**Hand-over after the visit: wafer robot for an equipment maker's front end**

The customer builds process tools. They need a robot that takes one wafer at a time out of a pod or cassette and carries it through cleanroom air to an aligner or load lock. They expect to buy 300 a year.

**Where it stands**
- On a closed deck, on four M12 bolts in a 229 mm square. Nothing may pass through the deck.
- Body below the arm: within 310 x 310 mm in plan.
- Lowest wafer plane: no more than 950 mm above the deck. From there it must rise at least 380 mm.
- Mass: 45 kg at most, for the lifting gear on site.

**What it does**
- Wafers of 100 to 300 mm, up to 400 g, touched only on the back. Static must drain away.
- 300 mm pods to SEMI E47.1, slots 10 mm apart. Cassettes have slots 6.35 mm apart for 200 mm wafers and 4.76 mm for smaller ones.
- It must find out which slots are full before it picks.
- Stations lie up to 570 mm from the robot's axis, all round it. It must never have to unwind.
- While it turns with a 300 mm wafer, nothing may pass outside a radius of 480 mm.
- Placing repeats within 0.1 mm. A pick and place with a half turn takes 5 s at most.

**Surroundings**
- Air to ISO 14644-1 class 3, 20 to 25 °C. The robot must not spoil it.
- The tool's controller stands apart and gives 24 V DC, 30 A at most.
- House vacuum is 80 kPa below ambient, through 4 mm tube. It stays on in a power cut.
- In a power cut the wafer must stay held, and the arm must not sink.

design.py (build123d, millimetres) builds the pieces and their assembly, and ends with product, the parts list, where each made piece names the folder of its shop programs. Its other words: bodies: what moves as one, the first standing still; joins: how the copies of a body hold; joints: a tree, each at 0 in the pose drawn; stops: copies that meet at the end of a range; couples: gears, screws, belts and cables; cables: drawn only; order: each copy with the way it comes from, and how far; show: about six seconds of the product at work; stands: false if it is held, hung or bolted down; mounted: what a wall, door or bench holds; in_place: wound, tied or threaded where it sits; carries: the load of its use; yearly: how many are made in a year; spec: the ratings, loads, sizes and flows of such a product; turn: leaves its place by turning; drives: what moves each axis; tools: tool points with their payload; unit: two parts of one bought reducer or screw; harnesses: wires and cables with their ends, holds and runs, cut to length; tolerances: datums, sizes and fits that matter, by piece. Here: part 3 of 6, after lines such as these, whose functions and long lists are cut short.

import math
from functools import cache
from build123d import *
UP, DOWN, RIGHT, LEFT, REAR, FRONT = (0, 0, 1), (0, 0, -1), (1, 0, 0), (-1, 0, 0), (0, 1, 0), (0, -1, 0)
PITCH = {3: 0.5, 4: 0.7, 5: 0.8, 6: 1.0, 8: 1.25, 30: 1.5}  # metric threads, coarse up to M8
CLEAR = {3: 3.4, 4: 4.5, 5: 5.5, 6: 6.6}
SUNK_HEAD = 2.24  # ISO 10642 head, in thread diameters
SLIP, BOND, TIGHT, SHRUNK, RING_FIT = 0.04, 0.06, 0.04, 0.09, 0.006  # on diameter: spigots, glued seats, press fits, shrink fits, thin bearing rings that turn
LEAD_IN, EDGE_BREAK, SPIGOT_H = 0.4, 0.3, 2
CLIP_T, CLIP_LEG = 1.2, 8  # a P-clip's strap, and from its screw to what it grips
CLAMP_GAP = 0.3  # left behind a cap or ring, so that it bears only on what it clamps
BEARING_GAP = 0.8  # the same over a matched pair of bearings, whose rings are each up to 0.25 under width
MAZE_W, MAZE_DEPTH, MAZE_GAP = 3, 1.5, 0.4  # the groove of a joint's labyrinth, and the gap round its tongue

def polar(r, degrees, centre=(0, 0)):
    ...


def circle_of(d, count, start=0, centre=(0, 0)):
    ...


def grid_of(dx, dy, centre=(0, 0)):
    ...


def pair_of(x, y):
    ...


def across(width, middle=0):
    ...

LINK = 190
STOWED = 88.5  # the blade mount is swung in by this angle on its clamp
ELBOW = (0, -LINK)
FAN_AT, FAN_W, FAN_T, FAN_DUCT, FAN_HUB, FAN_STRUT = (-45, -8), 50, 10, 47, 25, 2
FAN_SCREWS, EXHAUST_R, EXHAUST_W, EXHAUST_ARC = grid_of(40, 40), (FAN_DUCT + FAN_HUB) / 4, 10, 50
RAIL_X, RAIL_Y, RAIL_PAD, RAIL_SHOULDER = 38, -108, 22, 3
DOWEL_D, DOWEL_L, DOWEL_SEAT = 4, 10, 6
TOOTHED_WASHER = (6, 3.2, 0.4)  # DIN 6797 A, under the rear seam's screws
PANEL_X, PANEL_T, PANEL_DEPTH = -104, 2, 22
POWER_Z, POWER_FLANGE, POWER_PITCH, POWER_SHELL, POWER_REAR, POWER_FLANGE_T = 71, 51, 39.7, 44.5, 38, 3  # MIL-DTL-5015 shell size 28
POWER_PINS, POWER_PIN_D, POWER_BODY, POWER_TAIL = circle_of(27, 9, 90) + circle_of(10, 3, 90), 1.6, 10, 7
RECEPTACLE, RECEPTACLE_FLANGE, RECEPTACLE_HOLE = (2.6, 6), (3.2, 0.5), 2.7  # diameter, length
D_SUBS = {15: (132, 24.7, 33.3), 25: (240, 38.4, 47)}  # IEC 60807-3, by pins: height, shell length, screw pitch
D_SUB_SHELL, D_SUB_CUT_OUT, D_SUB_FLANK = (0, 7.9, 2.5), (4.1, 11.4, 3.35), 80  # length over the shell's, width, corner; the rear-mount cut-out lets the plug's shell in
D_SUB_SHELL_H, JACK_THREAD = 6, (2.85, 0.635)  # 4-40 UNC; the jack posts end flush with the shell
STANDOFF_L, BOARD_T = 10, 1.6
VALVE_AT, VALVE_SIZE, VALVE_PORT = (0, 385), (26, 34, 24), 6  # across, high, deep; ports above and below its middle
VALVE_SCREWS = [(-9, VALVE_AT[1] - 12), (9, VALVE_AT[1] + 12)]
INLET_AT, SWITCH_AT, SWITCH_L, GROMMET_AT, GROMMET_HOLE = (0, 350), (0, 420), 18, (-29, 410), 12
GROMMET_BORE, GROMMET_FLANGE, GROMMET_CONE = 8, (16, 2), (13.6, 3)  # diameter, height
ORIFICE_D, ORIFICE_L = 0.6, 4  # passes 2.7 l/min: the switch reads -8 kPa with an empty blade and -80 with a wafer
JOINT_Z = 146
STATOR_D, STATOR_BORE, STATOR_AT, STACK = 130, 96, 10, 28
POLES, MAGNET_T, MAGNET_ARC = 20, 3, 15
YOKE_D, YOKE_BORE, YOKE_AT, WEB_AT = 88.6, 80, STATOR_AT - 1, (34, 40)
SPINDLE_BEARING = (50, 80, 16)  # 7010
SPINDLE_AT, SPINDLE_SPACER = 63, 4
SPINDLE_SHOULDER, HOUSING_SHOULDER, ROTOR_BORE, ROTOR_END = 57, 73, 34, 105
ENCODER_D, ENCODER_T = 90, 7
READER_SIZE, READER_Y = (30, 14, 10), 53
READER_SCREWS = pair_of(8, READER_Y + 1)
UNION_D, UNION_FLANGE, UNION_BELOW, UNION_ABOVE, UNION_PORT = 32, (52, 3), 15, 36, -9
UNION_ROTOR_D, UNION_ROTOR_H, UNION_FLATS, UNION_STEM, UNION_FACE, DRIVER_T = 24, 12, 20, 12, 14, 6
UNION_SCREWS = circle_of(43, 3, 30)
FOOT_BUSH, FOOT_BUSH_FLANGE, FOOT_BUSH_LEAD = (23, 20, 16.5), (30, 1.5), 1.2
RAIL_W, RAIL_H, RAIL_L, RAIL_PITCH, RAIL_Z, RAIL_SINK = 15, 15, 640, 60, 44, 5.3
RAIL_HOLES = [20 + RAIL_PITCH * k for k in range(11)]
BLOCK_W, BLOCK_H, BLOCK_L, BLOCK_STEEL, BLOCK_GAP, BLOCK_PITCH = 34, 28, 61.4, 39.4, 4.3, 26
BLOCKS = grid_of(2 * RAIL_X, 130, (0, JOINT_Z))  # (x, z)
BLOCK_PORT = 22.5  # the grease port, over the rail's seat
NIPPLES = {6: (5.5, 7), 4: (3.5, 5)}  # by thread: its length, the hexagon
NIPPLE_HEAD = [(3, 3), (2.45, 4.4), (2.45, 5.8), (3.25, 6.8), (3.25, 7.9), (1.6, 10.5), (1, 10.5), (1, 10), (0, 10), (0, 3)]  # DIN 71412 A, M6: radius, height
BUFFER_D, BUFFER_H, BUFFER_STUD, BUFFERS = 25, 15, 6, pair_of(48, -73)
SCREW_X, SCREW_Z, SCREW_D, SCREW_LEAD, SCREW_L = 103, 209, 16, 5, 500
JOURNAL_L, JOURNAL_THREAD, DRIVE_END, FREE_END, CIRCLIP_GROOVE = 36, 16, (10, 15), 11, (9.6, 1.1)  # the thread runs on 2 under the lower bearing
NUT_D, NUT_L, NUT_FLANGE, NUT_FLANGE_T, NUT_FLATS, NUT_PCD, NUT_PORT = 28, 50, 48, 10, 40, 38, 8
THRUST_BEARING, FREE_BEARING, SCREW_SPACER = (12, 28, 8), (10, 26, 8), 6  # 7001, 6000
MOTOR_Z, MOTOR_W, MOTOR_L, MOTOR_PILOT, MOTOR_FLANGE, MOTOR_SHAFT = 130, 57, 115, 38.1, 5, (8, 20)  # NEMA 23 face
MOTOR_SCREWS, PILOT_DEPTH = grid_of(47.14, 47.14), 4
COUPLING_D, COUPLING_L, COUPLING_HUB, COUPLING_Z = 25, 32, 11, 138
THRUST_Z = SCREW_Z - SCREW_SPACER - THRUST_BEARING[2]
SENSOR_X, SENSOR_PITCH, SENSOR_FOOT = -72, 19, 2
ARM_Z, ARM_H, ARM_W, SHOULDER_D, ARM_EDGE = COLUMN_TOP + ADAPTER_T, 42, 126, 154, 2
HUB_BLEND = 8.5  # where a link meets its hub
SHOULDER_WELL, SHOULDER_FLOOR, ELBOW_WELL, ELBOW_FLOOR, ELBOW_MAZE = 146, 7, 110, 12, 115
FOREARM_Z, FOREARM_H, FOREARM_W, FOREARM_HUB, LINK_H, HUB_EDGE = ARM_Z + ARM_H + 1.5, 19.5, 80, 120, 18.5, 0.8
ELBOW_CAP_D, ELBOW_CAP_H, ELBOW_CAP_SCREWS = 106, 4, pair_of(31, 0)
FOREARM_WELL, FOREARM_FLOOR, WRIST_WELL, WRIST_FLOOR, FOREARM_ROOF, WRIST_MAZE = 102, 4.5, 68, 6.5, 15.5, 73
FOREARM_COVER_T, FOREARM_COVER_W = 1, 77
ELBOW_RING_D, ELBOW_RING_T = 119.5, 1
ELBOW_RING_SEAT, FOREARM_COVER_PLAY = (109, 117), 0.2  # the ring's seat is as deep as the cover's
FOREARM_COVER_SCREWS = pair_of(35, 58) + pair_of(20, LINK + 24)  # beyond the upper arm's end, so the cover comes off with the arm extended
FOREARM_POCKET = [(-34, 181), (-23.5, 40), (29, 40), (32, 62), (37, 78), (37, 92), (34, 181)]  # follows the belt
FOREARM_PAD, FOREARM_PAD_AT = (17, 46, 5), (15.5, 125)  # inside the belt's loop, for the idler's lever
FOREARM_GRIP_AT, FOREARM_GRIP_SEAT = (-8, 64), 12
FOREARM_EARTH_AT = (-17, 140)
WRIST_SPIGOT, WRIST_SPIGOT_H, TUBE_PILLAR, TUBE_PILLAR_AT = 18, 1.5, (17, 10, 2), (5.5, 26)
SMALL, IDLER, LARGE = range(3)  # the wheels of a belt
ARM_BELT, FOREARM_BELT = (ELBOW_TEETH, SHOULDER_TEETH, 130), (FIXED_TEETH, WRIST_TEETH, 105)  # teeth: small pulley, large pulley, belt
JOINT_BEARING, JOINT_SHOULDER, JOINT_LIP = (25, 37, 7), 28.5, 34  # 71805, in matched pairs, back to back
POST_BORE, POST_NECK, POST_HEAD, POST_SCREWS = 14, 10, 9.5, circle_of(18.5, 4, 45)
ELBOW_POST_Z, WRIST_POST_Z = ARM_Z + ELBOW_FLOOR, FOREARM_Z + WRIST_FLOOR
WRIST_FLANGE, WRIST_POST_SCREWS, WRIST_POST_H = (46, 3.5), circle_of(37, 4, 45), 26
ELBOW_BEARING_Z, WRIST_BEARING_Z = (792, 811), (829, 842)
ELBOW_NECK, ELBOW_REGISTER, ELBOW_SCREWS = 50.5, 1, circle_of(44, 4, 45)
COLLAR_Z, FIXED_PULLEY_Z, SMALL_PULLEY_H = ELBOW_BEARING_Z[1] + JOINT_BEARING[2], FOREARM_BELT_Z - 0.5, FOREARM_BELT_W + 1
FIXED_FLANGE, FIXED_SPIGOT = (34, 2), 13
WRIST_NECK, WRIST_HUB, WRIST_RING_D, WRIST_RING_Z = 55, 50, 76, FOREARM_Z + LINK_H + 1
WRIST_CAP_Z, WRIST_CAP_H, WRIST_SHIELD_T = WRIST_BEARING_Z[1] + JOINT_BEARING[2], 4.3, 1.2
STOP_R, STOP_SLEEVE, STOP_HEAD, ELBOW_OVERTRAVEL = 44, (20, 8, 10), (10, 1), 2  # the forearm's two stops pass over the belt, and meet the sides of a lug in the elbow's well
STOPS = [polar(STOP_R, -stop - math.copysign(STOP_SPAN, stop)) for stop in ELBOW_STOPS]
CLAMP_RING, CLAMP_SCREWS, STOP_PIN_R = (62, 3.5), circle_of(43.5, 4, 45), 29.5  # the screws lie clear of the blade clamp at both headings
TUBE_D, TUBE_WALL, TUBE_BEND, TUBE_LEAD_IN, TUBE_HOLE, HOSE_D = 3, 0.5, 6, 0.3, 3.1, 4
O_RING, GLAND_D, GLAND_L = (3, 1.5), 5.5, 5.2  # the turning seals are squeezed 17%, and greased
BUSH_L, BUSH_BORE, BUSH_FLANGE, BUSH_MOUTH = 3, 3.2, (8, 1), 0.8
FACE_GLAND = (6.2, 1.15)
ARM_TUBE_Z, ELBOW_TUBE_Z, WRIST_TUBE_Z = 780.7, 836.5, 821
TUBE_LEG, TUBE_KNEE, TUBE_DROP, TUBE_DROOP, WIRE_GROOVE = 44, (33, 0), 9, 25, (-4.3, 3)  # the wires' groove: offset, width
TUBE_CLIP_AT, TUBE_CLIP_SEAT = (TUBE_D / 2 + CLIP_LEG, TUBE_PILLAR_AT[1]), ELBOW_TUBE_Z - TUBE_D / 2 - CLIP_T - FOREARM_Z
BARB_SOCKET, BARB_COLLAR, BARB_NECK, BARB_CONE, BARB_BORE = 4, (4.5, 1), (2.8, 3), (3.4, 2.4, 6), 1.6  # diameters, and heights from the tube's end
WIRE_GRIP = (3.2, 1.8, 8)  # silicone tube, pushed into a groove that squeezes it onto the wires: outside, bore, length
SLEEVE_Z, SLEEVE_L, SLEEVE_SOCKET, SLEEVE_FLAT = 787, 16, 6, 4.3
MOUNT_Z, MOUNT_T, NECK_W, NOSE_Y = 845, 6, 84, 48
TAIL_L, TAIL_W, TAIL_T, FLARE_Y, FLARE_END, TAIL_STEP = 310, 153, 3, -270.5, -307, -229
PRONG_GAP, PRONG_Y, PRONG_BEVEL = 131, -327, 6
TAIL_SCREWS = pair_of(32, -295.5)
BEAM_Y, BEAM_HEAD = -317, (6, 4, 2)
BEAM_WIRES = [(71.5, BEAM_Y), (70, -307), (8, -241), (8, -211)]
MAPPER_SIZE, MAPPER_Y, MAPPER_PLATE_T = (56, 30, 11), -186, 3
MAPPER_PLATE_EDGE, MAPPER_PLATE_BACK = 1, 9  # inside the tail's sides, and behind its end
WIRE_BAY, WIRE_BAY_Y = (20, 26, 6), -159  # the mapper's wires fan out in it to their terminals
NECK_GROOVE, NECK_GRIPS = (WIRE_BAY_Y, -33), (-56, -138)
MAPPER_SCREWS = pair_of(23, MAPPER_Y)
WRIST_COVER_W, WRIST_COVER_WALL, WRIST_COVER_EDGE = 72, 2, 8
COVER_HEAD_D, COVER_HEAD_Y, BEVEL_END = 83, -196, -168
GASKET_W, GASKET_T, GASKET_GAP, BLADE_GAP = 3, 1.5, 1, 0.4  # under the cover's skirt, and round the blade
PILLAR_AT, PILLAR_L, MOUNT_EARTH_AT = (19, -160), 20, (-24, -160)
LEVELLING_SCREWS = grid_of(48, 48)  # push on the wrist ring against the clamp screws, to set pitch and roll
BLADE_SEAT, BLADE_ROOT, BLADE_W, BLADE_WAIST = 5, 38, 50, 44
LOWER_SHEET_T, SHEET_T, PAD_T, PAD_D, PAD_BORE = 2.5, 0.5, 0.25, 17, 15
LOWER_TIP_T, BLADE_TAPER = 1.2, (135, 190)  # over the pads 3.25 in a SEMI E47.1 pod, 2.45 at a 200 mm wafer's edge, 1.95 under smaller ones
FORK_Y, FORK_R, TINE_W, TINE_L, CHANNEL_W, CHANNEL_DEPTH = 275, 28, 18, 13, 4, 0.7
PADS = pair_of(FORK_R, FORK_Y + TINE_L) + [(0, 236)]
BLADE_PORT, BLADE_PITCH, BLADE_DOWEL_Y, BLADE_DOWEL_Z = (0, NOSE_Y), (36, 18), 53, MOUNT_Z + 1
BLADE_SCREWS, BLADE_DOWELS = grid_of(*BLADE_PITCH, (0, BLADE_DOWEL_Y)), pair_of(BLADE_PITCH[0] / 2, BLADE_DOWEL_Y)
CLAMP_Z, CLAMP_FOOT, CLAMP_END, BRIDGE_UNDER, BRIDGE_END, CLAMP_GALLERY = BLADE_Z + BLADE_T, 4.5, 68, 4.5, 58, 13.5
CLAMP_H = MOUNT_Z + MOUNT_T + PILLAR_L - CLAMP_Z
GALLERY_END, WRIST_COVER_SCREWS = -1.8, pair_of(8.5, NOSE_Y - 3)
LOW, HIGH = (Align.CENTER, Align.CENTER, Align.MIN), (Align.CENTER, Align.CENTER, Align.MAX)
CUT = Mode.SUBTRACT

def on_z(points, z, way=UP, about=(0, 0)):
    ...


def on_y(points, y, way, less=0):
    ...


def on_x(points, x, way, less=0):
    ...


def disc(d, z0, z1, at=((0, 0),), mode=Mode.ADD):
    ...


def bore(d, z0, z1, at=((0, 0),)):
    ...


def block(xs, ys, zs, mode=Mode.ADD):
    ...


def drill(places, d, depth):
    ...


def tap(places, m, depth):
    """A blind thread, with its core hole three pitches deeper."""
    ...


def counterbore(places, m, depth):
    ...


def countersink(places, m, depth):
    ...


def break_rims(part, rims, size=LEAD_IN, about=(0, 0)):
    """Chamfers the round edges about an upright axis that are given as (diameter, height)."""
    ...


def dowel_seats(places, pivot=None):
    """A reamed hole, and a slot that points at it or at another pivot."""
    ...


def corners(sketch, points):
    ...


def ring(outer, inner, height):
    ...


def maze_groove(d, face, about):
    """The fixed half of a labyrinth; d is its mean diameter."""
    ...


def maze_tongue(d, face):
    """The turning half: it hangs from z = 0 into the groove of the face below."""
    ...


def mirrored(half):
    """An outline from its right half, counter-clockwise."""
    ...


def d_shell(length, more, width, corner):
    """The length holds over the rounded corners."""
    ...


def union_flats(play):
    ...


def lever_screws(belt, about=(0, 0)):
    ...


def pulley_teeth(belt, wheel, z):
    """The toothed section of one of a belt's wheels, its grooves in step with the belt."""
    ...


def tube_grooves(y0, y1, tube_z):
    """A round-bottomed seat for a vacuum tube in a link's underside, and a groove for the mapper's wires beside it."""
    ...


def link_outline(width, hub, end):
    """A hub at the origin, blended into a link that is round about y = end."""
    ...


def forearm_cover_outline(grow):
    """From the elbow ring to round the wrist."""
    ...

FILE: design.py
def make_forearm():
    """From the elbow at the origin to the wrist at (0, LINK)."""
    wrist, lever = (0, LINK), lever_screws(FOREARM_BELT)
    with BuildPart() as arm:
        with Locations(Rot(0, 0, 90)):
            Cylinder(FOREARM_HUB / 2, FOREARM_H, align=LOW)
        break_rims(arm, [(FOREARM_HUB, FOREARM_H)], HUB_EDGE)
        extrude(link_outline(FOREARM_W, FOREARM_HUB, LINK), amount=LINK_H)
        with BuildSketch() as pocket:
            Polygon(*FOREARM_POCKET, align=None)
            with Locations(wrist):
                Circle(WRIST_FLANGE[0] / 2 + 2, mode=CUT)
            fillet(pocket.vertices(), 3.5)
        extrude(amount=FOREARM_ROOF, mode=CUT)
        disc(9, FOREARM_GRIP_SEAT, FOREARM_ROOF, [FOREARM_GRIP_AT])
        with Locations((*FOREARM_GRIP_AT, FOREARM_GRIP_SEAT)):
            Box(WIRE_GROOVE[1], 10, WIRE_GROOVE[1], align=LOW, mode=CUT)  # takes a wire grip
        with BuildSketch(*on_z([FOREARM_PAD_AT], WRIST_FLOOR)):
            RectangleRounded(*FOREARM_PAD)
        extrude(amount=FOREARM_ROOF - WRIST_FLOOR)
        disc(9, WRIST_FLOOR, FOREARM_ROOF, [FOREARM_EARTH_AT])
        extrude(forearm_cover_outline(FOREARM_COVER_PLAY), amount=FOREARM_COVER_T, mode=CUT)
        add(ring(*reversed(ELBOW_RING_SEAT), FOREARM_COVER_T), mode=CUT)
        bore(FOREARM_WELL, FOREARM_FLOOR, FOREARM_H)
        disc(8, FOREARM_FLOOR, FOREARM_H, ELBOW_CAP_SCREWS)
        with BuildSketch(*on_z([TUBE_PILLAR_AT], FOREARM_FLOOR)):
            RectangleRounded(*TUBE_PILLAR)
        extrude(amount=TUBE_CLIP_SEAT - FOREARM_FLOOR)
        tap(on_z([TUBE_CLIP_AT], TUBE_CLIP_SEAT), 4, 7)
        bore(FIXED_FLANGE[0] + 1, 0, FOREARM_FLOOR)
        bore(ELBOW_NECK, 0, ELBOW_REGISTER)
        countersink(on_z(ELBOW_SCREWS, FOREARM_FLOOR), 3, FOREARM_FLOOR)
        countersink(on_z(STOPS, FOREARM_FLOOR), 4, FOREARM_FLOOR)
        bore(WRIST_WELL, WRIST_FLOOR, FOREARM_H, [wrist])
        maze_groove(WRIST_MAZE, LINK_H, wrist)
        disc(WRIST_SPIGOT - SLIP, WRIST_FLOOR, WRIST_FLOOR + WRIST_SPIGOT_H, [wrist])
        bore(POST_BORE, 0, FOREARM_H, [wrist])
        tube_grooves(LINK - WRIST_FLANGE[0] / 2 - 3, LINK, WRIST_TUBE_Z - FOREARM_Z)
        drill(on_z(WRIST_POST_SCREWS, WRIST_FLOOR, about=wrist) + on_z(FOREARM_COVER_SCREWS[2:], WRIST_FLOOR), 3, WRIST_FLOOR)
        tap(on_z(FOREARM_COVER_SCREWS[:2], FOREARM_COVER_T, DOWN) + on_z(lever + [FOREARM_EARTH_AT], WRIST_FLOOR, DOWN) + on_z(ELBOW_CAP_SCREWS, FOREARM_H), 3, 7)
    return arm.part


def make_elbow_ring():
    """Bonded under the forearm's hub. Its tongue runs in the upper arm's groove, and the forearm's cover tucks in over its rim."""
    with BuildPart() as piece:
        disc(ELBOW_RING_SEAT[1] - BOND, -ELBOW_RING_T, FOREARM_COVER_T)
        disc(ELBOW_RING_D, -ELBOW_RING_T, -FOREARM_COVER_PLAY)
        bore(ELBOW_WELL, -ELBOW_RING_T, FOREARM_COVER_T)
        maze_tongue(ELBOW_MAZE, ARM_Z + ARM_H - FOREARM_Z)
    return piece.part


def make_stop_post():
    """Hangs under the forearm, and carries the stop's sleeve on its head."""
    (_, d, length), (head, t) = STOP_SLEEVE, STOP_HEAD
    with BuildPart() as post:
        disc(d, -length, 0)
        disc(head, -length - t, -length)
        bore(4, -length - t, 0)
    return post.part


def make_forearm_cover():
    with BuildPart() as sheet:
        with BuildSketch() as outline:
            add(forearm_cover_outline(0))
            fillet(outline.vertices().group_by(Axis.Y)[0], 1)
        extrude(amount=FOREARM_COVER_T)
        bore(CLEAR[3], 0, FOREARM_COVER_T, FOREARM_COVER_SCREWS)
    return sheet.part


def make_elbow_cap():
    with BuildPart() as cap:
        with BuildSketch(Plane.XZ):
            rim = ELBOW_CAP_D / 2
            Polygon((0, ELBOW_CAP_H - 1.5), (rim - 9, ELBOW_CAP_H - 1.5), (rim - 9, 0), (rim, 0), (rim, 1.5), (rim - 7, ELBOW_CAP_H), (0, ELBOW_CAP_H), align=None)
        revolve(axis=Axis.Z)
        disc(10, 0, ELBOW_CAP_H, ELBOW_CAP_SCREWS)
        countersink(on_z(ELBOW_CAP_SCREWS, ELBOW_CAP_H), 3, ELBOW_CAP_H)
    return cap.part


# Vacuum line in the arm

ARM_TUBE_LINE = [(0, SLEEVE_Z + SLEEVE_SOCKET - ARM_TUBE_Z), (0, 0), TUBE_KNEE, polar(TUBE_DROP, TUBE_DROOP, TUBE_KNEE)]
ELBOW_TUBE_LINE = [(0, SLEEVE_Z + SLEEVE_SOCKET + 1 - ELBOW_TUBE_Z), (0, 0), TUBE_KNEE, polar(TUBE_DROP, -TUBE_DROOP, TUBE_KNEE)]
WRIST_TUBE_LINE = [(0, CLAMP_Z + CLAMP_GALLERY - 2.5 - WRIST_TUBE_Z), (0, 0), (-TUBE_LEG, 0)]


def vacuum_tube(points):
    """Bent in the y-z plane along the points."""
    with BuildPart() as tube:
        with BuildLine(Plane.YZ) as path:
            FilletPolyline(*points, radius=TUBE_BEND)
        with BuildSketch(Plane(origin=path.line @ 0, z_dir=path.line % 0)):
            Circle(TUBE_D / 2)
            Circle(TUBE_D / 2 - TUBE_WALL, mode=CUT)
        sweep(path=path.line)
        chamfer([edge for end in tube.faces().filter_by(GeomType.PLANE) for edge in end.outer_wire().edges()], TUBE_LEAD_IN)
    return tube.part


def make_upper_arm_tube():
    return vacuum_tube(ARM_TUBE_LINE)


def make_elbow_tube():
    return vacuum_tube(ELBOW_TUBE_LINE)


def make_wrist_tube():
    return vacuum_tube(WRIST_TUBE_LINE)


def make_hose_barb():
    """For a 4 x 2.5 hose; bonded on a tube's end."""
    barb, tip, top = BARB_CONE
    with BuildPart() as piece:
        disc(BARB_COLLAR[0], -BARB_SOCKET, BARB_COLLAR[1])
        disc(BARB_NECK[0], 0, BARB_NECK[1])
        with Locations((0, 0, BARB_NECK[1])):
            Cone(barb / 2, tip / 2, top - BARB_NECK[1], align=LOW)
        bore(TUBE_HOLE, -BARB_SOCKET, 0)
        bore(BARB_BORE, 0, top)
    return piece.part


def make_seal_sleeve():
    """The elbow's rotary seal. The post's bore centres it, and it draws out below with the upper arm's tube; the wires pass its flat."""
    with BuildPart() as sleeve:
        add(ring(POST_BORE - SLIP, TUBE_HOLE, SLEEVE_L))
        bore(GLAND_D, SLEEVE_L - GLAND_L, SLEEVE_L)
        break_rims(sleeve, [(POST_BORE, 0), (POST_BORE, SLEEVE_L), (GLAND_D, SLEEVE_L)], EDGE_BREAK)
        block((-POST_BORE, -SLEEVE_FLAT), across(POST_BORE), (0, SLEEVE_L), CUT)
    return sleeve.part


def make_seal_bush():
    """Guides a turning tube beside its O-ring. It is levered out by its flange when the ring is changed."""
    flange, t = BUSH_FLANGE
    with BuildPart() as bush:
        disc(GLAND_D + TIGHT, -BUSH_L, 0)
        disc(flange, 0, t)
        bore(BUSH_BORE, -BUSH_L, t)
        break_rims(bush, [(GLAND_D, -BUSH_L), (flange, 0), (flange, t)], EDGE_BREAK)
        break_rims(bush, [(BUSH_BORE, t)], BUSH_MOUTH)
    return bush.part


# Wrist, blade mount and blade

def make_wrist_pulley():
    first, second = (z - FIXED_PULLEY_Z for z in WRIST_BEARING_Z)
    top = MOUNT_Z + MOUNT_T - CLAMP_GAP - FIXED_PULLEY_Z
    with BuildPart() as pulley:
        disc(WRIST_HUB - SLIP, 0, top)
        disc(WRIST_NECK, 0, WRIST_RING_Z - FIXED_PULLEY_Z)
        extrude(pulley_teeth(FOREARM_BELT, LARGE, 0), amount=SMALL_PULLEY_H)
        bore(WRIST_FLANGE[0] + 2, 0, first - 0.5)
        bore(JOINT_LIP, 0, top)
        bore(JOINT_BEARING[1] - RING_FIT, 0, first + JOINT_BEARING[2])
        bore(JOINT_BEARING[1] - RING_FIT, second, top)
        break_rims(pulley, [(JOINT_BEARING[1], first - 0.5), (JOINT_BEARING[1], top), (WRIST_HUB, top)], EDGE_BREAK)
        tap(on_z(CLAMP_SCREWS, top), 3, 7)
    return pulley.part


def make_wrist_bearing_cap():
    """Its rim shields the upper bearing, and forms a labyrinth with the pulley's bore and the clamp ring."""
    with BuildPart() as cap:
        disc(JOINT_SHOULDER, 0, WRIST_CAP_H)
        disc(JOINT_BEARING[1] - 2 * MAZE_GAP, MAZE_GAP, MAZE_GAP + WRIST_SHIELD_T)
        bore(POST_NECK, 0, WRIST_CAP_H)
        break_rims(cap, [(POST_NECK, WRIST_CAP_H)])
        bore(JOINT_BEARING[0] + SLIP, 0, WRIST_POST_Z + WRIST_POST_H + BEARING_GAP - WRIST_CAP_Z)
        countersink(on_z(POST_SCREWS, WRIST_CAP_H), 3, WRIST_CAP_H)
    return cap.part


def make_wrist_ring():
    """Closes the forearm's well with a labyrinth, and is the blade mount's seat."""
    top = MOUNT_Z - WRIST_RING_Z
    with BuildPart() as piece:
        add(ring(WRIST_RING_D, WRIST_HUB, top))
        break_rims(piece, [(WRIST_RING_D, top), (WRIST_HUB, top), (WRIST_HUB, 0)])
        maze_tongue(WRIST_MAZE, FOREARM_Z + LINK_H - WRIST_RING_Z)
    return piece.part


def make_clamp_ring():
    """Presses the blade mount on its seat. The notch takes the stop pin: one end is the working heading, the other stowed."""
    d, t = CLAMP_RING
    with BuildPart() as clamp:
        add(ring(d, JOINT_SHOULDER + 2 * MAZE_GAP, t))
        with BuildSketch():
            with BuildLine(mode=Mode.PRIVATE):
                arc = CenterArc((0, 0), STOP_PIN_R, -90, STOWED)
            SlotArc(arc, DOWEL_D + 0.1)
        extrude(amount=t, dir=UP, mode=CUT)
        countersink(on_z(CLAMP_SCREWS, t), 3, t)
    return clamp.part


def make_blade_mount():
    """The blade goes on its nose at +y. The tail flares into the mapping fork, whose light beam a wafer's edge breaks."""
    neck, tip, gap = NECK_W / 2, TAIL_W / 2, PRONG_GAP / 2
    prong = [(gap, -TAIL_L), (gap, PRONG_Y + PRONG_BEVEL), (gap + PRONG_BEVEL, PRONG_Y), (tip, PRONG_Y)]
    with BuildPart() as mount:
        with BuildSketch() as plan:
            Polygon(*mirrored(prong + [(tip, FLARE_END), (neck, FLARE_Y), (neck, NOSE_Y)]), align=None)
            fillet(corners(plan, pair_of(neck, FLARE_Y) + pair_of(tip, FLARE_END) + pair_of(*prong[0])), 3.5)
            fillet(corners(plan, pair_of(*prong[2]) + pair_of(*prong[3])), 1.5)
            with Locations((0, NOSE_Y)):
                Circle(neck)
        extrude(amount=MOUNT_T)
        block(across(TAIL_W), (PRONG_Y, TAIL_STEP), (TAIL_T, MOUNT_T), CUT)
        with BuildSketch(Plane.XY.offset(TAIL_T - BEAM_HEAD[2])):  # seats of the beam's heads and grooves for their wires
            for side in (-1, 1):
                way = [(side * x, y) for x, y in BEAM_WIRES]
                SlotCenterPoint((side * gap, BEAM_Y), way[0], BEAM_HEAD[1] + 0.2)
                for start, end in zip(way, way[1:]):
                    SlotCenterPoint((Vector(start) + Vector(end)) / 2, end, WIRE_GROOVE[1])
        extrude(amount=MOUNT_T, mode=CUT)
        with BuildSketch(Plane.XY.offset(BLADE_SEAT)):  # the blade's seat
            with Locations((0, BLADE_ROOT - 0.1)):
                RectangleRounded(BLADE_W + 0.2, NECK_W, 3, align=(Align.CENTER, Align.MIN))
        extrude(amount=MOUNT_T, mode=CUT)
        with BuildSketch(Plane.XY.offset(TAIL_T)):  # the mapper's wires
            SlotCenterPoint((0, sum(NECK_GROOVE) / 2), (0, NECK_GROOVE[1]), WIRE_GROOVE[1])
            with Locations((0, WIRE_BAY_Y)):
                RectangleRounded(*WIRE_BAY)
        extrude(amount=MOUNT_T, mode=CUT)
        bore(WRIST_HUB, 0, MOUNT_T)
        bore(DOWEL_D, 0, MOUNT_T, [(STOP_PIN_R, 0), *BLADE_DOWELS])
        bore(3, 0, MOUNT_T, BLADE_SCREWS + MAPPER_SCREWS + [PILLAR_AT, MOUNT_EARTH_AT])
        bore(5, 0, MOUNT_T, LEVELLING_SCREWS)
        countersink(on_z(TAIL_SCREWS, 0, DOWN), 3, TAIL_T)
    return mount.part


def make_mapper_plate():
    """Lies on the tail and shuts the beam's wires in their grooves."""
    neck, tip, gap = NECK_W / 2 - MAPPER_PLATE_EDGE, TAIL_W / 2 - MAPPER_PLATE_EDGE, PRONG_GAP / 2 + MAPPER_PLATE_EDGE
    end, finger = MAPPER_PLATE_BACK - TAIL_L, MAPPER_PLATE_BACK + PRONG_Y + PRONG_BEVEL
    with BuildPart() as plate:
        with BuildSketch() as plan:
            Polygon(*mirrored([(gap, end), (gap, finger), (tip, finger), (tip, FLARE_END), (neck, FLARE_Y), (neck, TAIL_STEP - 0.5)]), align=None)
            fillet(plan.vertices(), 3)
        extrude(amount=MAPPER_PLATE_T)
        bore(3, 0, MAPPER_PLATE_T, TAIL_SCREWS)
    return plate.part

def blade_layer(t):
    with BuildPart() as layer:
        with BuildSketch() as plan:
            Polygon(*mirrored([(BLADE_W / 2, BLADE_ROOT), (BLADE_W / 2, NOSE_Y + NECK_W / 2), (BLADE_WAIST / 2, FORK_Y - FORK_R + TINE_W / 2)]), align=None)
            fillet(plan.vertices().group_by(Axis.Y)[0], 4)
            with Locations((0, FORK_Y)):
                Circle(FORK_R + TINE_W / 2)
                Rectangle(4 * FORK_R, 2 * FORK_R, align=(Align.CENTER, Align.MIN), mode=CUT)
                Circle(FORK_R - TINE_W / 2, mode=CUT)
            fillet(corners(plan, pair_of(BLADE_WAIST / 2, FORK_Y - FORK_R)), 30)
            with Locations(*pair_of(FORK_R, FORK_Y)):
                Rectangle(TINE_W, TINE_L, align=(Align.CENTER, Align.MIN))
            with Locations(*PADS[:2]):
                Circle(TINE_W / 2)
        extrude(amount=t)
        bore(CLEAR[3], 0, t, BLADE_SCREWS)
        bore(CLEAR[DOWEL_D], 0, t, BLADE_DOWELS)
    return layer.part


def make_blade_lower_sheet():
    """Its channel, which the upper sheet closes, leads from the port to the three pads. Its underside tapers toward the fork."""
    (start, end), rise, tip = BLADE_TAPER, LOWER_SHEET_T - LOWER_TIP_T, FORK_Y + TINE_L + TINE_W
    with BuildPart() as sheet:
        add(blade_layer(LOWER_SHEET_T))
        with BuildSketch(Plane.YZ):
            Polygon((start, 0), (tip, 0), (tip, rise), (end, rise), align=None)
        extrude(amount=BLADE_W, both=True, mode=CUT)
        with BuildSketch(Plane.XY.offset(LOWER_SHEET_T)):
            with Locations((0, FORK_Y)):
                Circle(FORK_R + CHANNEL_W / 2)
                Circle(FORK_R - CHANNEL_W / 2, mode=CUT)
                Rectangle(4 * FORK_R, 2 * FORK_R, align=(Align.CENTER, Align.MIN), mode=CUT)
            with Locations(*pair_of(FORK_R, FORK_Y)):
                Rectangle(CHANNEL_W, TINE_L, align=(Align.CENTER, Align.MIN))
            with Locations(BLADE_PORT):
                Rectangle(CHANNEL_W, FORK_Y - FORK_R - BLADE_PORT[1], align=(Align.CENTER, Align.MIN))
            with Locations(BLADE_PORT, *PADS[:2]):
                Circle(CHANNEL_W / 2)
        extrude(amount=-CHANNEL_DEPTH, mode=CUT)
    return sheet.part


def make_blade_upper_sheet():
    with BuildPart() as sheet:
        add(blade_layer(SHEET_T))
        bore(2.5, 0, SHEET_T, PADS + [BLADE_PORT])
    return sheet.part


def make_wafer_pad():
    """The three are bonded over-thick, and then lapped together, parallel to the blade's top."""
    return ring(PAD_D, PAD_BORE, PAD_T)


def make_blade_clamp():
    """Holds the blade's root, and earths it by its bare foot and screw seats. Its bridge carries the wrist's rotary seal, which two dowels put on the axis, and leads the vacuum to the blade's port."""
    with BuildPart() as clamp:
        with BuildSketch():
            with Locations((0, (BLADE_ROOT + CLAMP_END) / 2)):
                RectangleRounded(BLADE_W - 2, CLAMP_END - BLADE_ROOT, 4)
        extrude(amount=CLAMP_FOOT)
        with BuildSketch(Plane.XY.offset(BRIDGE_UNDER)) as bridge:
            Polygon(*mirrored([(6, -7), (6, BLADE_ROOT), (13, BLADE_ROOT), (13, BRIDGE_END)]), align=None)
            fillet(bridge.vertices(), 3)
        extrude(amount=CLAMP_H - BRIDGE_UNDER)
        end = on_y([(0, CLAMP_GALLERY)], BRIDGE_END, REAR)
        drill(end, 6 - PITCH[6], BRIDGE_END - GALLERY_END)
        with Locations(*on_y([(0, CLAMP_GALLERY)], GALLERY_END, FRONT)):
            Cone(2.5, 0, 1.5, align=LOW, mode=CUT)  # the drill's point
        drill(end, 6, 7.5)
        drill(on_z([BLADE_PORT], 0, DOWN), 2.5, CLAMP_GALLERY)
        drill(on_z([BLADE_PORT], 0, DOWN), *FACE_GLAND)
        bore(GLAND_D, BRIDGE_UNDER, BRIDGE_UNDER + GLAND_L)
        bore(TUBE_D + 0.5, BRIDGE_UNDER, CLAMP_GALLERY)
        bore(CLEAR[3], 0, CLAMP_FOOT, BLADE_SCREWS)
        dowel_seats(on_z(BLADE_DOWELS, 0, DOWN))
        tap(on_z(WRIST_COVER_SCREWS, CLAMP_H), 3, 7)
    return clamp.part


def wrist_cover_outline(inset):
    """A round head with a flat end over the mapper's amplifier, blended into a body with a round nose."""
    with BuildSketch() as outline:
        with Locations((0, COVER_HEAD_Y)):
            add(link_outline(WRIST_COVER_W - 2 * inset, COVER_HEAD_D - 2 * inset, NOSE_Y - COVER_HEAD_Y))
        with Locations((0, TAIL_STEP + inset)):
            Rectangle(COVER_HEAD_D, COVER_HEAD_D, align=(Align.CENTER, Align.MAX), mode=CUT)
        fillet(outline.vertices().group_by(Axis.Y)[0], HUB_BLEND)
    return outline.sketch


def make_wrist_cover():
    """Lies on the blade clamp and a pillar, and its skirt on a gasket; heights from their tops."""
    skirt, top, side = GASKET_GAP - PILLAR_L, WRIST_COVER_WALL, WRIST_COVER_W / 2
    eaves, run_out = top - WRIST_COVER_EDGE, WRIST_COVER_EDGE + 1
    with BuildPart() as shell:
        extrude(Pos(0, 0, skirt) * wrist_cover_outline(0), amount=top - skirt)
        block(across(COVER_HEAD_D), (BEVEL_END, NOSE_Y + side), (eaves, top), CUT)
        with BuildSketch(Plane.XY.offset(eaves)):  # the body's bevelled roof
            SlotCenterPoint((0, (NOSE_Y + BEVEL_END) / 2), (0, NOSE_Y), WRIST_COVER_W)
        extrude(amount=WRIST_COVER_EDGE, taper=45)
        with Locations(*on_z(pair_of(side + 1, BEVEL_END), top)):
            Cone(0, run_out, run_out, align=HIGH, mode=CUT)
        for inset, roof in ((WRIST_COVER_WALL, eaves - 0.5), (WRIST_COVER_EDGE + 0.5, 0)):
            extrude(Pos(0, 0, skirt) * wrist_cover_outline(inset), amount=roof - skirt, mode=CUT)
        block(across(BLADE_W + 2 * BLADE_GAP), (NOSE_Y, NOSE_Y + WRIST_COVER_W), (skirt, BLADE_GAP - CLAMP_H), CUT)  # the blade passes here
        countersink(on_z(WRIST_COVER_SCREWS + [PILLAR_AT], top), 3, top)
    return shell.part


def make_cover_gasket():
    """Closed-cell, and stuck on the blade mount; the cover's skirt squeezes it by a third."""
    with BuildPart() as gasket:
        with BuildSketch():
            add(wrist_cover_outline(0))
            add(wrist_cover_outline(GASKET_W), mode=CUT)
            with Locations((0, NOSE_Y)):
                Rectangle(BLADE_W + 2 * BLADE_GAP, WRIST_COVER_W, align=(Align.CENTER, Align.MIN), mode=CUT)
        extrude(amount=GASKET_T)
    return gasket.part


# Bought parts, at their catalogue sizes

CAP, BUTTON, SUNK, GRUB = "ISO4762", "ISO7380", "ISO10642", "ISO4026"
ULTRA_LOW, LOW_HEAD = "ultra-low head screw", (6, 0.8)
CAP_HEAD, KEY = {3: 5.5, 4: 7, 5: 8.5, 6: 10}, {3: 2.5, 4: 3, 5: 4, 6: 5}
FITTING_L, FITTING_THREAD, PASSAGE = 16.7, 4, 2.5
WASHER_T, JACK_POST_L = 0.8, D_SUB_SHELL_H - PANEL_T


def hexagon(flats, z0, z1, mode=Mode.ADD, turn=0):
    with BuildSketch(Plane.XY.offset(z0), mode=Mode.PRIVATE) as outline:
        RegularPolygon(flats / 2, 6, major_radius=False, rotation=turn)
    extrude(outline.sketch, amount=z1 - z0, mode=mode)


@cache
def make_screw(standard, m, length):
    with BuildPart() as screw:
        disc(m, -length, 0)
        break_rims(screw, [(m, -length)], 0.1 * m)
        if standard == CAP:
            disc(CAP_HEAD[m], 0, m)
            break_rims(screw, [(CAP_HEAD[m], m)], 0.1 * m)
            hexagon(KEY[m], 0.45 * m, m, CUT)
        elif standard == ULTRA_LOW:
            disc(LOW_HEAD[0], 0, LOW_HEAD[1])
            hexagon(m / 2, -0.2 * m, m, CUT)
        elif standard == BUTTON:
            with BuildSketch(Plane.XZ):
                with BuildLine():
                    Polyline((0.4 * m, 0.55 * m), (0, 0.55 * m), (0, 0), (0.95 * m, 0), (0.95 * m, 0.08 * m))
                    RadiusArc((0.4 * m, 0.55 * m), (0.95 * m, 0.08 * m), m)
                make_face()
            revolve(axis=Axis.Z)
            hexagon(KEY[m] - 0.5, 0.2 * m, m, CUT)
        else:
            if standard == SUNK:
                Cone(m / 2, SUNK_HEAD * m / 2, (SUNK_HEAD - 1) * m / 2, align=HIGH)
            hexagon(KEY[m] - 0.5 if standard == SUNK else m / 2, -0.4 * m, 0, CUT)
    return screw.part


def make_dowel():
    with BuildPart() as pin:
        disc(DOWEL_D, 0, DOWEL_L)
        break_rims(pin, [(DOWEL_D, 0), (DOWEL_D, DOWEL_L)], 0.3)
    return pin.part


def make_washer():
    return ring(9, 4.3, WASHER_T)


def make_toothed_washer():
    outside, _, t = TOOTHED_WASHER
    with BuildPart() as washer:
        add(ring(*TOOTHED_WASHER))
        with PolarLocations(outside / 2, 6):
            Box(outside / 4, outside / 6, t, align=LOW, mode=CUT)
    return washer.part


def make_clinch_pillar():
    return ring(4.2, 3, PANEL_T + STANDOFF_L)


def make_clinch_nut():
    with BuildPart() as nut:
        disc(6.3, 0, 1.5)
        disc(4.2, -0.9, 0)
        bore(3, -0.9, 1.5)
    return nut.part


def make_standoff(length, stud=0, m=3):
    with BuildPart() as standoff:
        hexagon(5.5, 0, length)
        bore(m, 1 if stud else 0, length)
        if stud:
            disc(m, -stud, 0)
    return standoff.part


def make_bearing_inner(size):
    d, outside, width = size
    return ring(d + 0.32 * (outside - d), d, width)


def make_bearing_outer(size):
    d, outside, width = size
    with BuildPart() as outer:
        add(ring(outside, d + 0.36 * (outside - d), width))
        break_rims(outer, [(outside, 0), (outside, width)], EDGE_BREAK)
    return outer.part


def make_angular_outer(size):
    """Its thick face lies on z = 0."""
    d, outside, width = size
    mean, ball = (d + outside) / 4, 0.29 * (outside - d)
    with BuildPart() as outer:
        with BuildSketch(Plane.XZ):
            Polygon((mean + 0.2 * ball, 0), (outside / 2, 0), (outside / 2, width), (mean + 0.47 * ball, width), (mean + 0.47 * ball, width / 2), (mean + 0.2 * ball, width / 2), align=None)
            with Locations((mean, width / 2)):
                Circle(0.52 * ball, mode=CUT)
        revolve(axis=Axis.Z)
        break_rims(outer, [(outside, 0), (outside, width)], width / 16)
    return outer.part


def make_angular_inner(size):
    """With its cage and balls."""
    d, outside, width = size
    mean, ball = (d + outside) / 4, 0.29 * (outside - d)
    with BuildPart() as inner:
        add(ring(2 * mean - 0.6 * ball, d, width))
        break_rims(inner, [(d, 0), (d, width)], width / 16)
        with Locations((0, 0, 0.07 * width)):
            add(ring(2 * mean + 0.24 * ball, 2 * mean - 0.24 * ball, 0.86 * width))
        with Locations(*on_z(circle_of(2 * mean, int(5.1 * mean / ball), 5), width / 2)):
            Sphere(ball / 2)
    return inner.part


def make_lock_nut(size):
    thread, outside, height, face, slot = size
    with BuildPart() as nut:
        disc(face, 0, 0.5)
        disc(outside, 0.5, height)
        bore(thread, 0, height)
        with PolarLocations(outside / 2, 4):
            Box(0.8 * slot, slot, height, align=LOW, mode=CUT)
    return nut.part


def rail_section(play):
    """The rail's seat is on y = 0."""
    full, waist = RAIL_W / 2 + play, 5.5 + play
    with BuildSketch() as section:
        Polygon(*mirrored([(full, 0), (full, 0.45 * RAIL_H), (waist, 0.58 * RAIL_H), (waist, 0.68 * RAIL_H), (full, 0.8 * RAIL_H), (full, 0.95 * RAIL_H + play), (full - 0.05 * RAIL_H, RAIL_H + play)]), align=None)
    return section.sketch


def make_rail():
    with BuildPart() as rail:
        extrude(rail_section(0), amount=RAIL_L)
        holes = on_y([(0, z) for z in RAIL_HOLES], RAIL_H, REAR)
        drill(holes, CLEAR[4], RAIL_H)
        drill(holes, 7.5, RAIL_SINK)
    return rail.part


def make_rail_block():
    with BuildPart() as runner:
        block(across(BLOCK_W), (BLOCK_GAP, BLOCK_H), across(BLOCK_STEEL))
        block(across(BLOCK_W - 1), (BLOCK_GAP, BLOCK_H - 1.2), across(BLOCK_L))  # end caps with their wipers
        extrude(rail_section(0.15), amount=BLOCK_L, both=True, mode=CUT)
        drill(on_y(grid_of(BLOCK_PITCH, BLOCK_PITCH), BLOCK_H, REAR), 4, 5)
        drill(on_z([(0, BLOCK_PORT)], BLOCK_L / 2), 4, 5)  # grease port
    return runner.part


def make_ball_screw():
    end, length = DRIVE_END
    groove = SCREW_L + FREE_BEARING[2]
    with BuildPart() as screw:
        disc(SCREW_D, 0, SCREW_L)
        disc(THRUST_BEARING[0], -JOURNAL_L, 0)
        disc(end, -JOURNAL_L - length, 0)
        disc(FREE_BEARING[0], SCREW_L, groove)
        disc(CIRCLIP_GROOVE[0], groove, SCREW_L + FREE_END)
        disc(FREE_BEARING[0], groove + CIRCLIP_GROOVE[1], SCREW_L + FREE_END)
        break_rims(screw, [(SCREW_D, 0), (SCREW_D, SCREW_L), (end, -JOURNAL_L - length), (FREE_BEARING[0], SCREW_L + FREE_END)], 0.5)
    return screw.part


def make_ball_nut():
    """Hangs from its flange, which lies on z = 0."""
    with BuildPart() as nut:
        disc(NUT_FLANGE, 0, NUT_FLANGE_T)
        block(across(NUT_FLATS), across(NUT_FLANGE), (0, NUT_FLANGE_T), Mode.INTERSECT)
        disc(NUT_D, NUT_FLANGE_T - NUT_L, 0)
        break_rims(nut, [(NUT_D, NUT_FLANGE_T - NUT_L)], 0.8)
        bore(SCREW_D, -NUT_L, NUT_L)
        bore(CLEAR[5], 0, NUT_FLANGE_T, [polar(NUT_PCD / 2, side + a) for side in (90, 270) for a in (-45, 0, 45)])
        port = on_x([(0, NUT_FLANGE_T / 2)], NUT_FLATS / 2, RIGHT)  # for grease
        drill(port, 6, NUT_PORT)
        drill(port, 3, NUT_FLATS / 2)
    return nut.part


def make_grease_nipple(m):
    (length, flats), size = NIPPLES[m], m / 6
    with BuildPart() as nipple:
        disc(m, -length, 0)
        break_rims(nipple, [(m, -length)], 0.1 * m)
        hexagon(flats, 0, m / 2, turn=30)
        with BuildSketch(Plane.XZ):
            Polygon(*((size * r, size * z) for r, z in NIPPLE_HEAD), align=None)
        revolve(axis=Axis.Z)
        with Locations((0, 0, 1.6 * m)):
            Sphere(0.15 * m)  # the ball that closes it
        bore(size * PASSAGE, -length, m / 2)
    return nipple.part


def make_circlip():
    inner = CIRCLIP_GROOVE[0] / 2
    with BuildPart() as clip:
        disc(2 * inner + 2.9, 0, 1, [(0, 0.35)])
        block(across(8.4), (-inner - 2.6, 0), (0, 1))
        block(across(2.4), (-2 * inner, 0), (0, 1), CUT)
        bore(2 * inner, 0, 1)
        bore(1.5, 0, 1, pair_of(2.7, -6))
    return clip.part


def make_coupling():
    with BuildPart() as coupling:
        for z in (0, COUPLING_L - COUPLING_HUB):
            disc(COUPLING_D, z, z + COUPLING_HUB)
        disc(COUPLING_D - 7, 0, COUPLING_L)
        for z in range(COUPLING_HUB + 1, COUPLING_L - COUPLING_HUB - 1, 3):
            disc(COUPLING_D - 1, z, z + 2)
        bore(MOTOR_SHAFT[0], 0, COUPLING_HUB)
        bore(DRIVE_END[0], COUPLING_HUB, COUPLING_L)
        bore(COUPLING_D - 9, COUPLING_HUB, COUPLING_L - COUPLING_HUB)
    return coupling.part


def make_lift_motor():
    with BuildPart() as case:
        with BuildSketch() as flange:
            Rectangle(MOTOR_W, MOTOR_W)
            chamfer(flange.vertices(), 2)
        extrude(amount=-MOTOR_FLANGE)
        with BuildSketch() as barrel:
            Rectangle(MOTOR_W, MOTOR_W)
            chamfer(barrel.vertices(), 15.5)
        extrude(amount=-MOTOR_L)
        disc(MOTOR_PILOT - SLIP, 0, 1.6)
        bore(CLEAR[4], -MOTOR_FLANGE, 0, MOTOR_SCREWS)
        bore(MOTOR_SHAFT[0] + 0.1, -MOTOR_SHAFT[1], 1.6)
    return case.part


def make_lift_motor_shaft():
    d, length = MOTOR_SHAFT
    with BuildPart() as shaft:
        disc(d, -length, length)
        break_rims(shaft, [(d, length)])
    return shaft.part


def make_buffer_stud():
    with BuildPart() as stud:
        disc(BUFFER_D, 0, 1.5)
        disc(BUFFER_STUD, -10, 0)
    return stud.part


def make_buffer():
    with BuildPart() as rubber:
        disc(BUFFER_D, 1.5, BUFFER_H)
        fillet(rubber.edges().sort_by(Axis.Z)[-1], 1)
    return rubber.part


def make_fan_frame():
    """Blows toward -z."""
    with BuildPart() as frame:
        with BuildSketch():
            RectangleRounded(FAN_W, FAN_W, 4)
            Circle(FAN_DUCT / 2, mode=CUT)
        extrude(amount=FAN_T)
        disc(FAN_HUB, 0, FAN_STRUT)
        with PolarLocations(EXHAUST_R, 3, -90):
            Box((FAN_W - FAN_HUB) / 2, 2 * FAN_STRUT, FAN_STRUT, align=LOW)
        bore(CLEAR[3], 0, FAN_T, FAN_SCREWS)
    return frame.part


def make_fan_rotor():
    low, high = FAN_STRUT + 0.1, FAN_T - 0.5
    with BuildPart() as wheel:
        disc(FAN_HUB, low, high)
        with Locations((0, 0, (low + high) / 2)), PolarLocations(FAN_HUB / 2 + 4, 7):
            Box(FAN_HUB / 2, 11, 0.8, rotation=(35, 0, 0))  # flat blades
        disc(FAN_DUCT - 1.5, low, high, mode=Mode.INTERSECT)
    return wheel.part


def make_limit_sensor():
    """A light barrier; its foot lies on y = 0, and the flag passes along z."""
    with BuildPart() as sensor:
        block(across(13.4), (0, SENSOR_FOOT), across(26))
        block(across(13.4), (0, 13), across(7))
        block(across(5), (4, 13), across(7), CUT)
        drill(on_y([(0, z) for z in across(SENSOR_PITCH)], 0, FRONT), CLEAR[3], SENSOR_FOOT)
    return sensor.part


def make_magnet():
    with BuildPart() as magnet:
        with BuildSketch(Plane.XZ):
            with Locations(((YOKE_D + BOND) / 2, 0)):
                Rectangle(MAGNET_T, STACK, align=(Align.MIN, Align.MIN))
        revolve(axis=Axis.Z, revolution_arc=MAGNET_ARC)
    return magnet.part


def make_encoder_ring():
    with BuildPart() as drum:
        disc(SPINDLE_SHOULDER, 0, ENCODER_T)
        disc(ENCODER_D, 1, ENCODER_T)
        bore(SPINDLE_BEARING[0], 0, ENCODER_T)
    return drum.part


def make_encoder_reader():
    width, depth, height = READER_SIZE
    with BuildPart() as reader:
        block(across(width), across(depth, READER_Y), (0, height))
        chamfer(reader.edges().filter_by(Axis.Z), 1)
        counterbore(on_z(READER_SCREWS, height), 3, height)
    return reader.part


def make_union_stator():
    """Heights from the face of its flange."""
    flange, t = UNION_FLANGE
    port = on_y([(0, UNION_PORT)], UNION_FACE, REAR)
    with BuildPart() as stator:
        disc(UNION_D, -UNION_BELOW, UNION_ABOVE)
        block(across(UNION_D), (UNION_FACE, UNION_D), (-UNION_BELOW, -t), CUT)
        disc(flange, -t, 0)
        bore(CLEAR[3], -t, 0, UNION_SCREWS)
        bore(UNION_STEM + SLIP, UNION_PORT + 4, UNION_ABOVE)
        bore(UNION_ROTOR_D + SLIP, 0, UNION_ABOVE - 6)
        bore(PASSAGE, UNION_PORT - 2, 0)
        drill(port, PASSAGE, UNION_FACE)
        drill(port, 5, 5.5)
    return stator.part


def make_union_rotor():
    top = UNION_ABOVE + UNION_ROTOR_H
    with BuildPart() as rotor:
        disc(UNION_STEM, UNION_PORT + 4, top)
        disc(UNION_ROTOR_D, 0, UNION_ABOVE - 6)  # the drum of slip rings
        extrude(Pos(0, 0, top) * union_flats(0), amount=0.2 - UNION_ROTOR_H)
        bore(PASSAGE, UNION_PORT, top)
        drill(on_z([(0, 0)], top), 5, 5.5)
    return rotor.part


def make_push_in_fitting():
    with BuildPart() as fitting:
        disc(5, -FITTING_THREAD, 0)
        hexagon(10, 0, 4)
        disc(9.8, 0, FITTING_L - 2.2)
        disc(6, 0, FITTING_L)
        disc(9, FITTING_L - 1.2, FITTING_L)
        bore(PASSAGE, -FITTING_THREAD, FITTING_L)
        bore(HOSE_D, 3, FITTING_L)
    return fitting.part


def make_vacuum_valve():
    width, height, depth = VALVE_SIZE
    with BuildPart() as valve:
        Box(width, height, depth, align=LOW)
        chamfer(valve.edges().filter_by(Axis.Z) + valve.edges().group_by(Axis.Z)[-1], 1)
        bore(CLEAR[3], 0, depth, [(-y, z - VALVE_AT[1]) for y, z in VALVE_SCREWS])
        bore(PASSAGE, 0, 8, [(0, y) for y in across(2 * VALVE_PORT)])
        block(across(PASSAGE), across(2 * VALVE_PORT), (5.5, 8), CUT)  # open without current, so a power cut leaves the wafer gripped
    return valve.part


def make_orifice():
    with BuildPart() as screw:
        add(make_screw(GRUB, 3, ORIFICE_L))
        bore(ORIFICE_D, -ORIFICE_L, 0)
    return screw.part


def make_vacuum_switch():
    with BuildPart() as switch:
        disc(5, -FITTING_THREAD, 0)
        hexagon(14, 0, 8)
        disc(13, 0, SWITCH_L)
        break_rims(switch, [(13, SWITCH_L)], 1)
        bore(PASSAGE, -FITTING_THREAD, 3)
    return switch.part


def make_power_socket():
    """The tails of its pins plug into the interface board's receptacles, so either comes off without the other."""
    with BuildPart() as socket:
        with BuildSketch():
            RectangleRounded(POWER_FLANGE, POWER_FLANGE, 4)
        extrude(amount=POWER_FLANGE_T)
        disc(POWER_SHELL, 0, 20)
        disc(POWER_REAR, -POWER_BODY, 0)
        bore(POWER_SHELL - 5, 6, 20)
        break_rims(socket, [(POWER_SHELL, 20)], 0.8)
        disc(POWER_PIN_D, -POWER_BODY - POWER_TAIL, 17, POWER_PINS)
        bore(CLEAR[3], 0, POWER_FLANGE_T, grid_of(POWER_PITCH, POWER_PITCH))
    return socket.part


def make_pin_receptacle():
    """Its flange seats on z = 0."""
    (d, length), (flange, t) = RECEPTACLE, RECEPTACLE_FLANGE
    with BuildPart() as receptacle:
        disc(d, 0, length)
        disc(flange, -t, 0)
        bore(POWER_PIN_D, -t, length)
        break_rims(receptacle, [(POWER_PIN_D, -t)])
    return receptacle.part


def make_d_sub(pins):
    """Its flange lies against the panel's back, on z = 0."""
    _, length, pitch = D_SUBS[pins]
    with BuildPart() as socket:
        with BuildSketch():
            RectangleRounded(12.5, pitch + 6, 1)
        extrude(amount=-STANDOFF_L)
        extrude(d_shell(length, *D_SUB_SHELL), amount=D_SUB_SHELL_H)
        bore(1.1, 1, D_SUB_SHELL_H, [(1.42 * (-1) ** k, 1.385 * (k - pins // 2)) for k in range(pins)])
        bore(JACK_THREAD[0], -5.5, 0, [(0, y) for y in across(pitch)])
    return socket.part


def make_lamp():
    with BuildPart() as lamp:
        disc(4.5, 0, STANDOFF_L - 0.5)
        disc(3, 0, STANDOFF_L + PANEL_T + 2)
        fillet(lamp.edges().sort_by(Axis.Z)[-1], 1.4)
    return lamp.part


def make_wire_grip():
    return Pos(0, 0, -WIRE_GRIP[2] / 2) * ring(*WIRE_GRIP)


def make_stop_sleeve():
    return ring(*STOP_SLEEVE)


def make_foot_bush():
    """Its flange seats on z = 0."""
    (outside, inside, length), (flange, t) = FOOT_BUSH, FOOT_BUSH_FLANGE
    with BuildPart() as bush:
        disc(outside, t - length, t)
        chamfer(bush.edges().filter_by(GeomType.CIRCLE).sort_by(Axis.Z)[0], FOOT_BUSH_LEAD, angle=30, reference=bush.faces().filter_by(GeomType.CYLINDER)[0])
        disc(flange, 0, t)
        bore(inside, -length, t)
        break_rims(bush, [(inside, t)], 0.3 * t)
        fillet(bush.edges().group_by(Axis.Z)[-1].sort_by(SortBy.RADIUS)[-1], 0.2 * t)
    return bush.part


def make_grommet():
    """Its cone is pushed through the panel from outside."""
    (flange, t), (lip, length) = GROMMET_FLANGE, GROMMET_CONE
    with BuildPart() as grommet:
        disc(flange, 0, t)
        fillet(grommet.edges().filter_by(GeomType.CIRCLE), 0.8)
        disc(GROMMET_HOLE, -PANEL_T, 0)
        with Locations((0, 0, -PANEL_T)):
            Cone((GROMMET_HOLE - 1) / 2, lip / 2, length, align=HIGH)
        bore(GROMMET_BORE, -PANEL_T - length, t)
    return grommet.part


def make_o_ring():
    inside, cord = O_RING
    with BuildPart() as seal:
        Torus((inside + cord) / 2, cord / 2)
    return seal.part


def clip_eye(d):
    return d / 2 + CLIP_LEG, 0, d / 2 + CLIP_T


def make_p_clip(d):
    """The screw is at the origin; the cable runs along y on its +x side."""
    off, _, height = clip_eye(d)
    eye = on_y([(off, height)], 5, REAR)
    with BuildPart() as clip:
        block((-5, off), across(10), (0, 2 * CLIP_T))
        fillet(clip.edges().filter_by(Axis.Z).group_by(Axis.X)[0], 4)
        with Locations(*eye):
            Cylinder(d / 2 + CLIP_T, 10, align=HIGH)
        drill(eye, d, 10)
        bore(4.4, 0, 2 * CLIP_T)
    return clip.part


def make_mapper_amplifier():
    width, depth, height = MAPPER_SIZE
    with BuildPart() as amplifier:
        block(across(width), across(depth, MAPPER_Y), (0, height))
        fillet(amplifier.edges().filter_by(Axis.Z), 4)
        chamfer(amplifier.edges().group_by(Axis.Z)[-1], 1)
        counterbore(on_z(MAPPER_SCREWS, height), 3, height)
    return amplifier.part


def make_beam_head():
    """Looks toward -x."""
    length, width, height = BEAM_HEAD
    with BuildPart() as head:
        block((0, length), across(width), (0, height))
        drill(on_x([(0, height / 2)], 0, LEFT), 1, 0.5)
    return head.part


# Where the pieces stand

def at(z, point=(0, 0)):
    return Pos(*point, z)


def copies(places, piece):
    return [place * piece for place in places]


def within(frames, places):
    return [frame * place for frame in frames for place in places]


FLIP = Rot(0, 180, 0)
MOTORS = [at(JOINT_Z) * FLIP, at(JOINT_Z)]  # reach below, turn above
SCREW_AT, FOREARM_AT, MOUNT_AT = (SCREW_X, 0), at(FOREARM_Z, ELBOW), Rot(0, 0, STOWED - 90)
THRUST_PAIR = [at(THRUST_Z, SCREW_AT) * FLIP, at(THRUST_Z, SCREW_AT)]
SPINDLE_PAIRS = within(MOTORS, [at(SPINDLE_AT) * FLIP, at(SPINDLE_AT)])
BLOCK_PLACES = [at(z, (x, RAIL_Y)) * Rot(0, 180 * (z < JOINT_Z), 0) for x, z in BLOCKS]  # grease ports outward
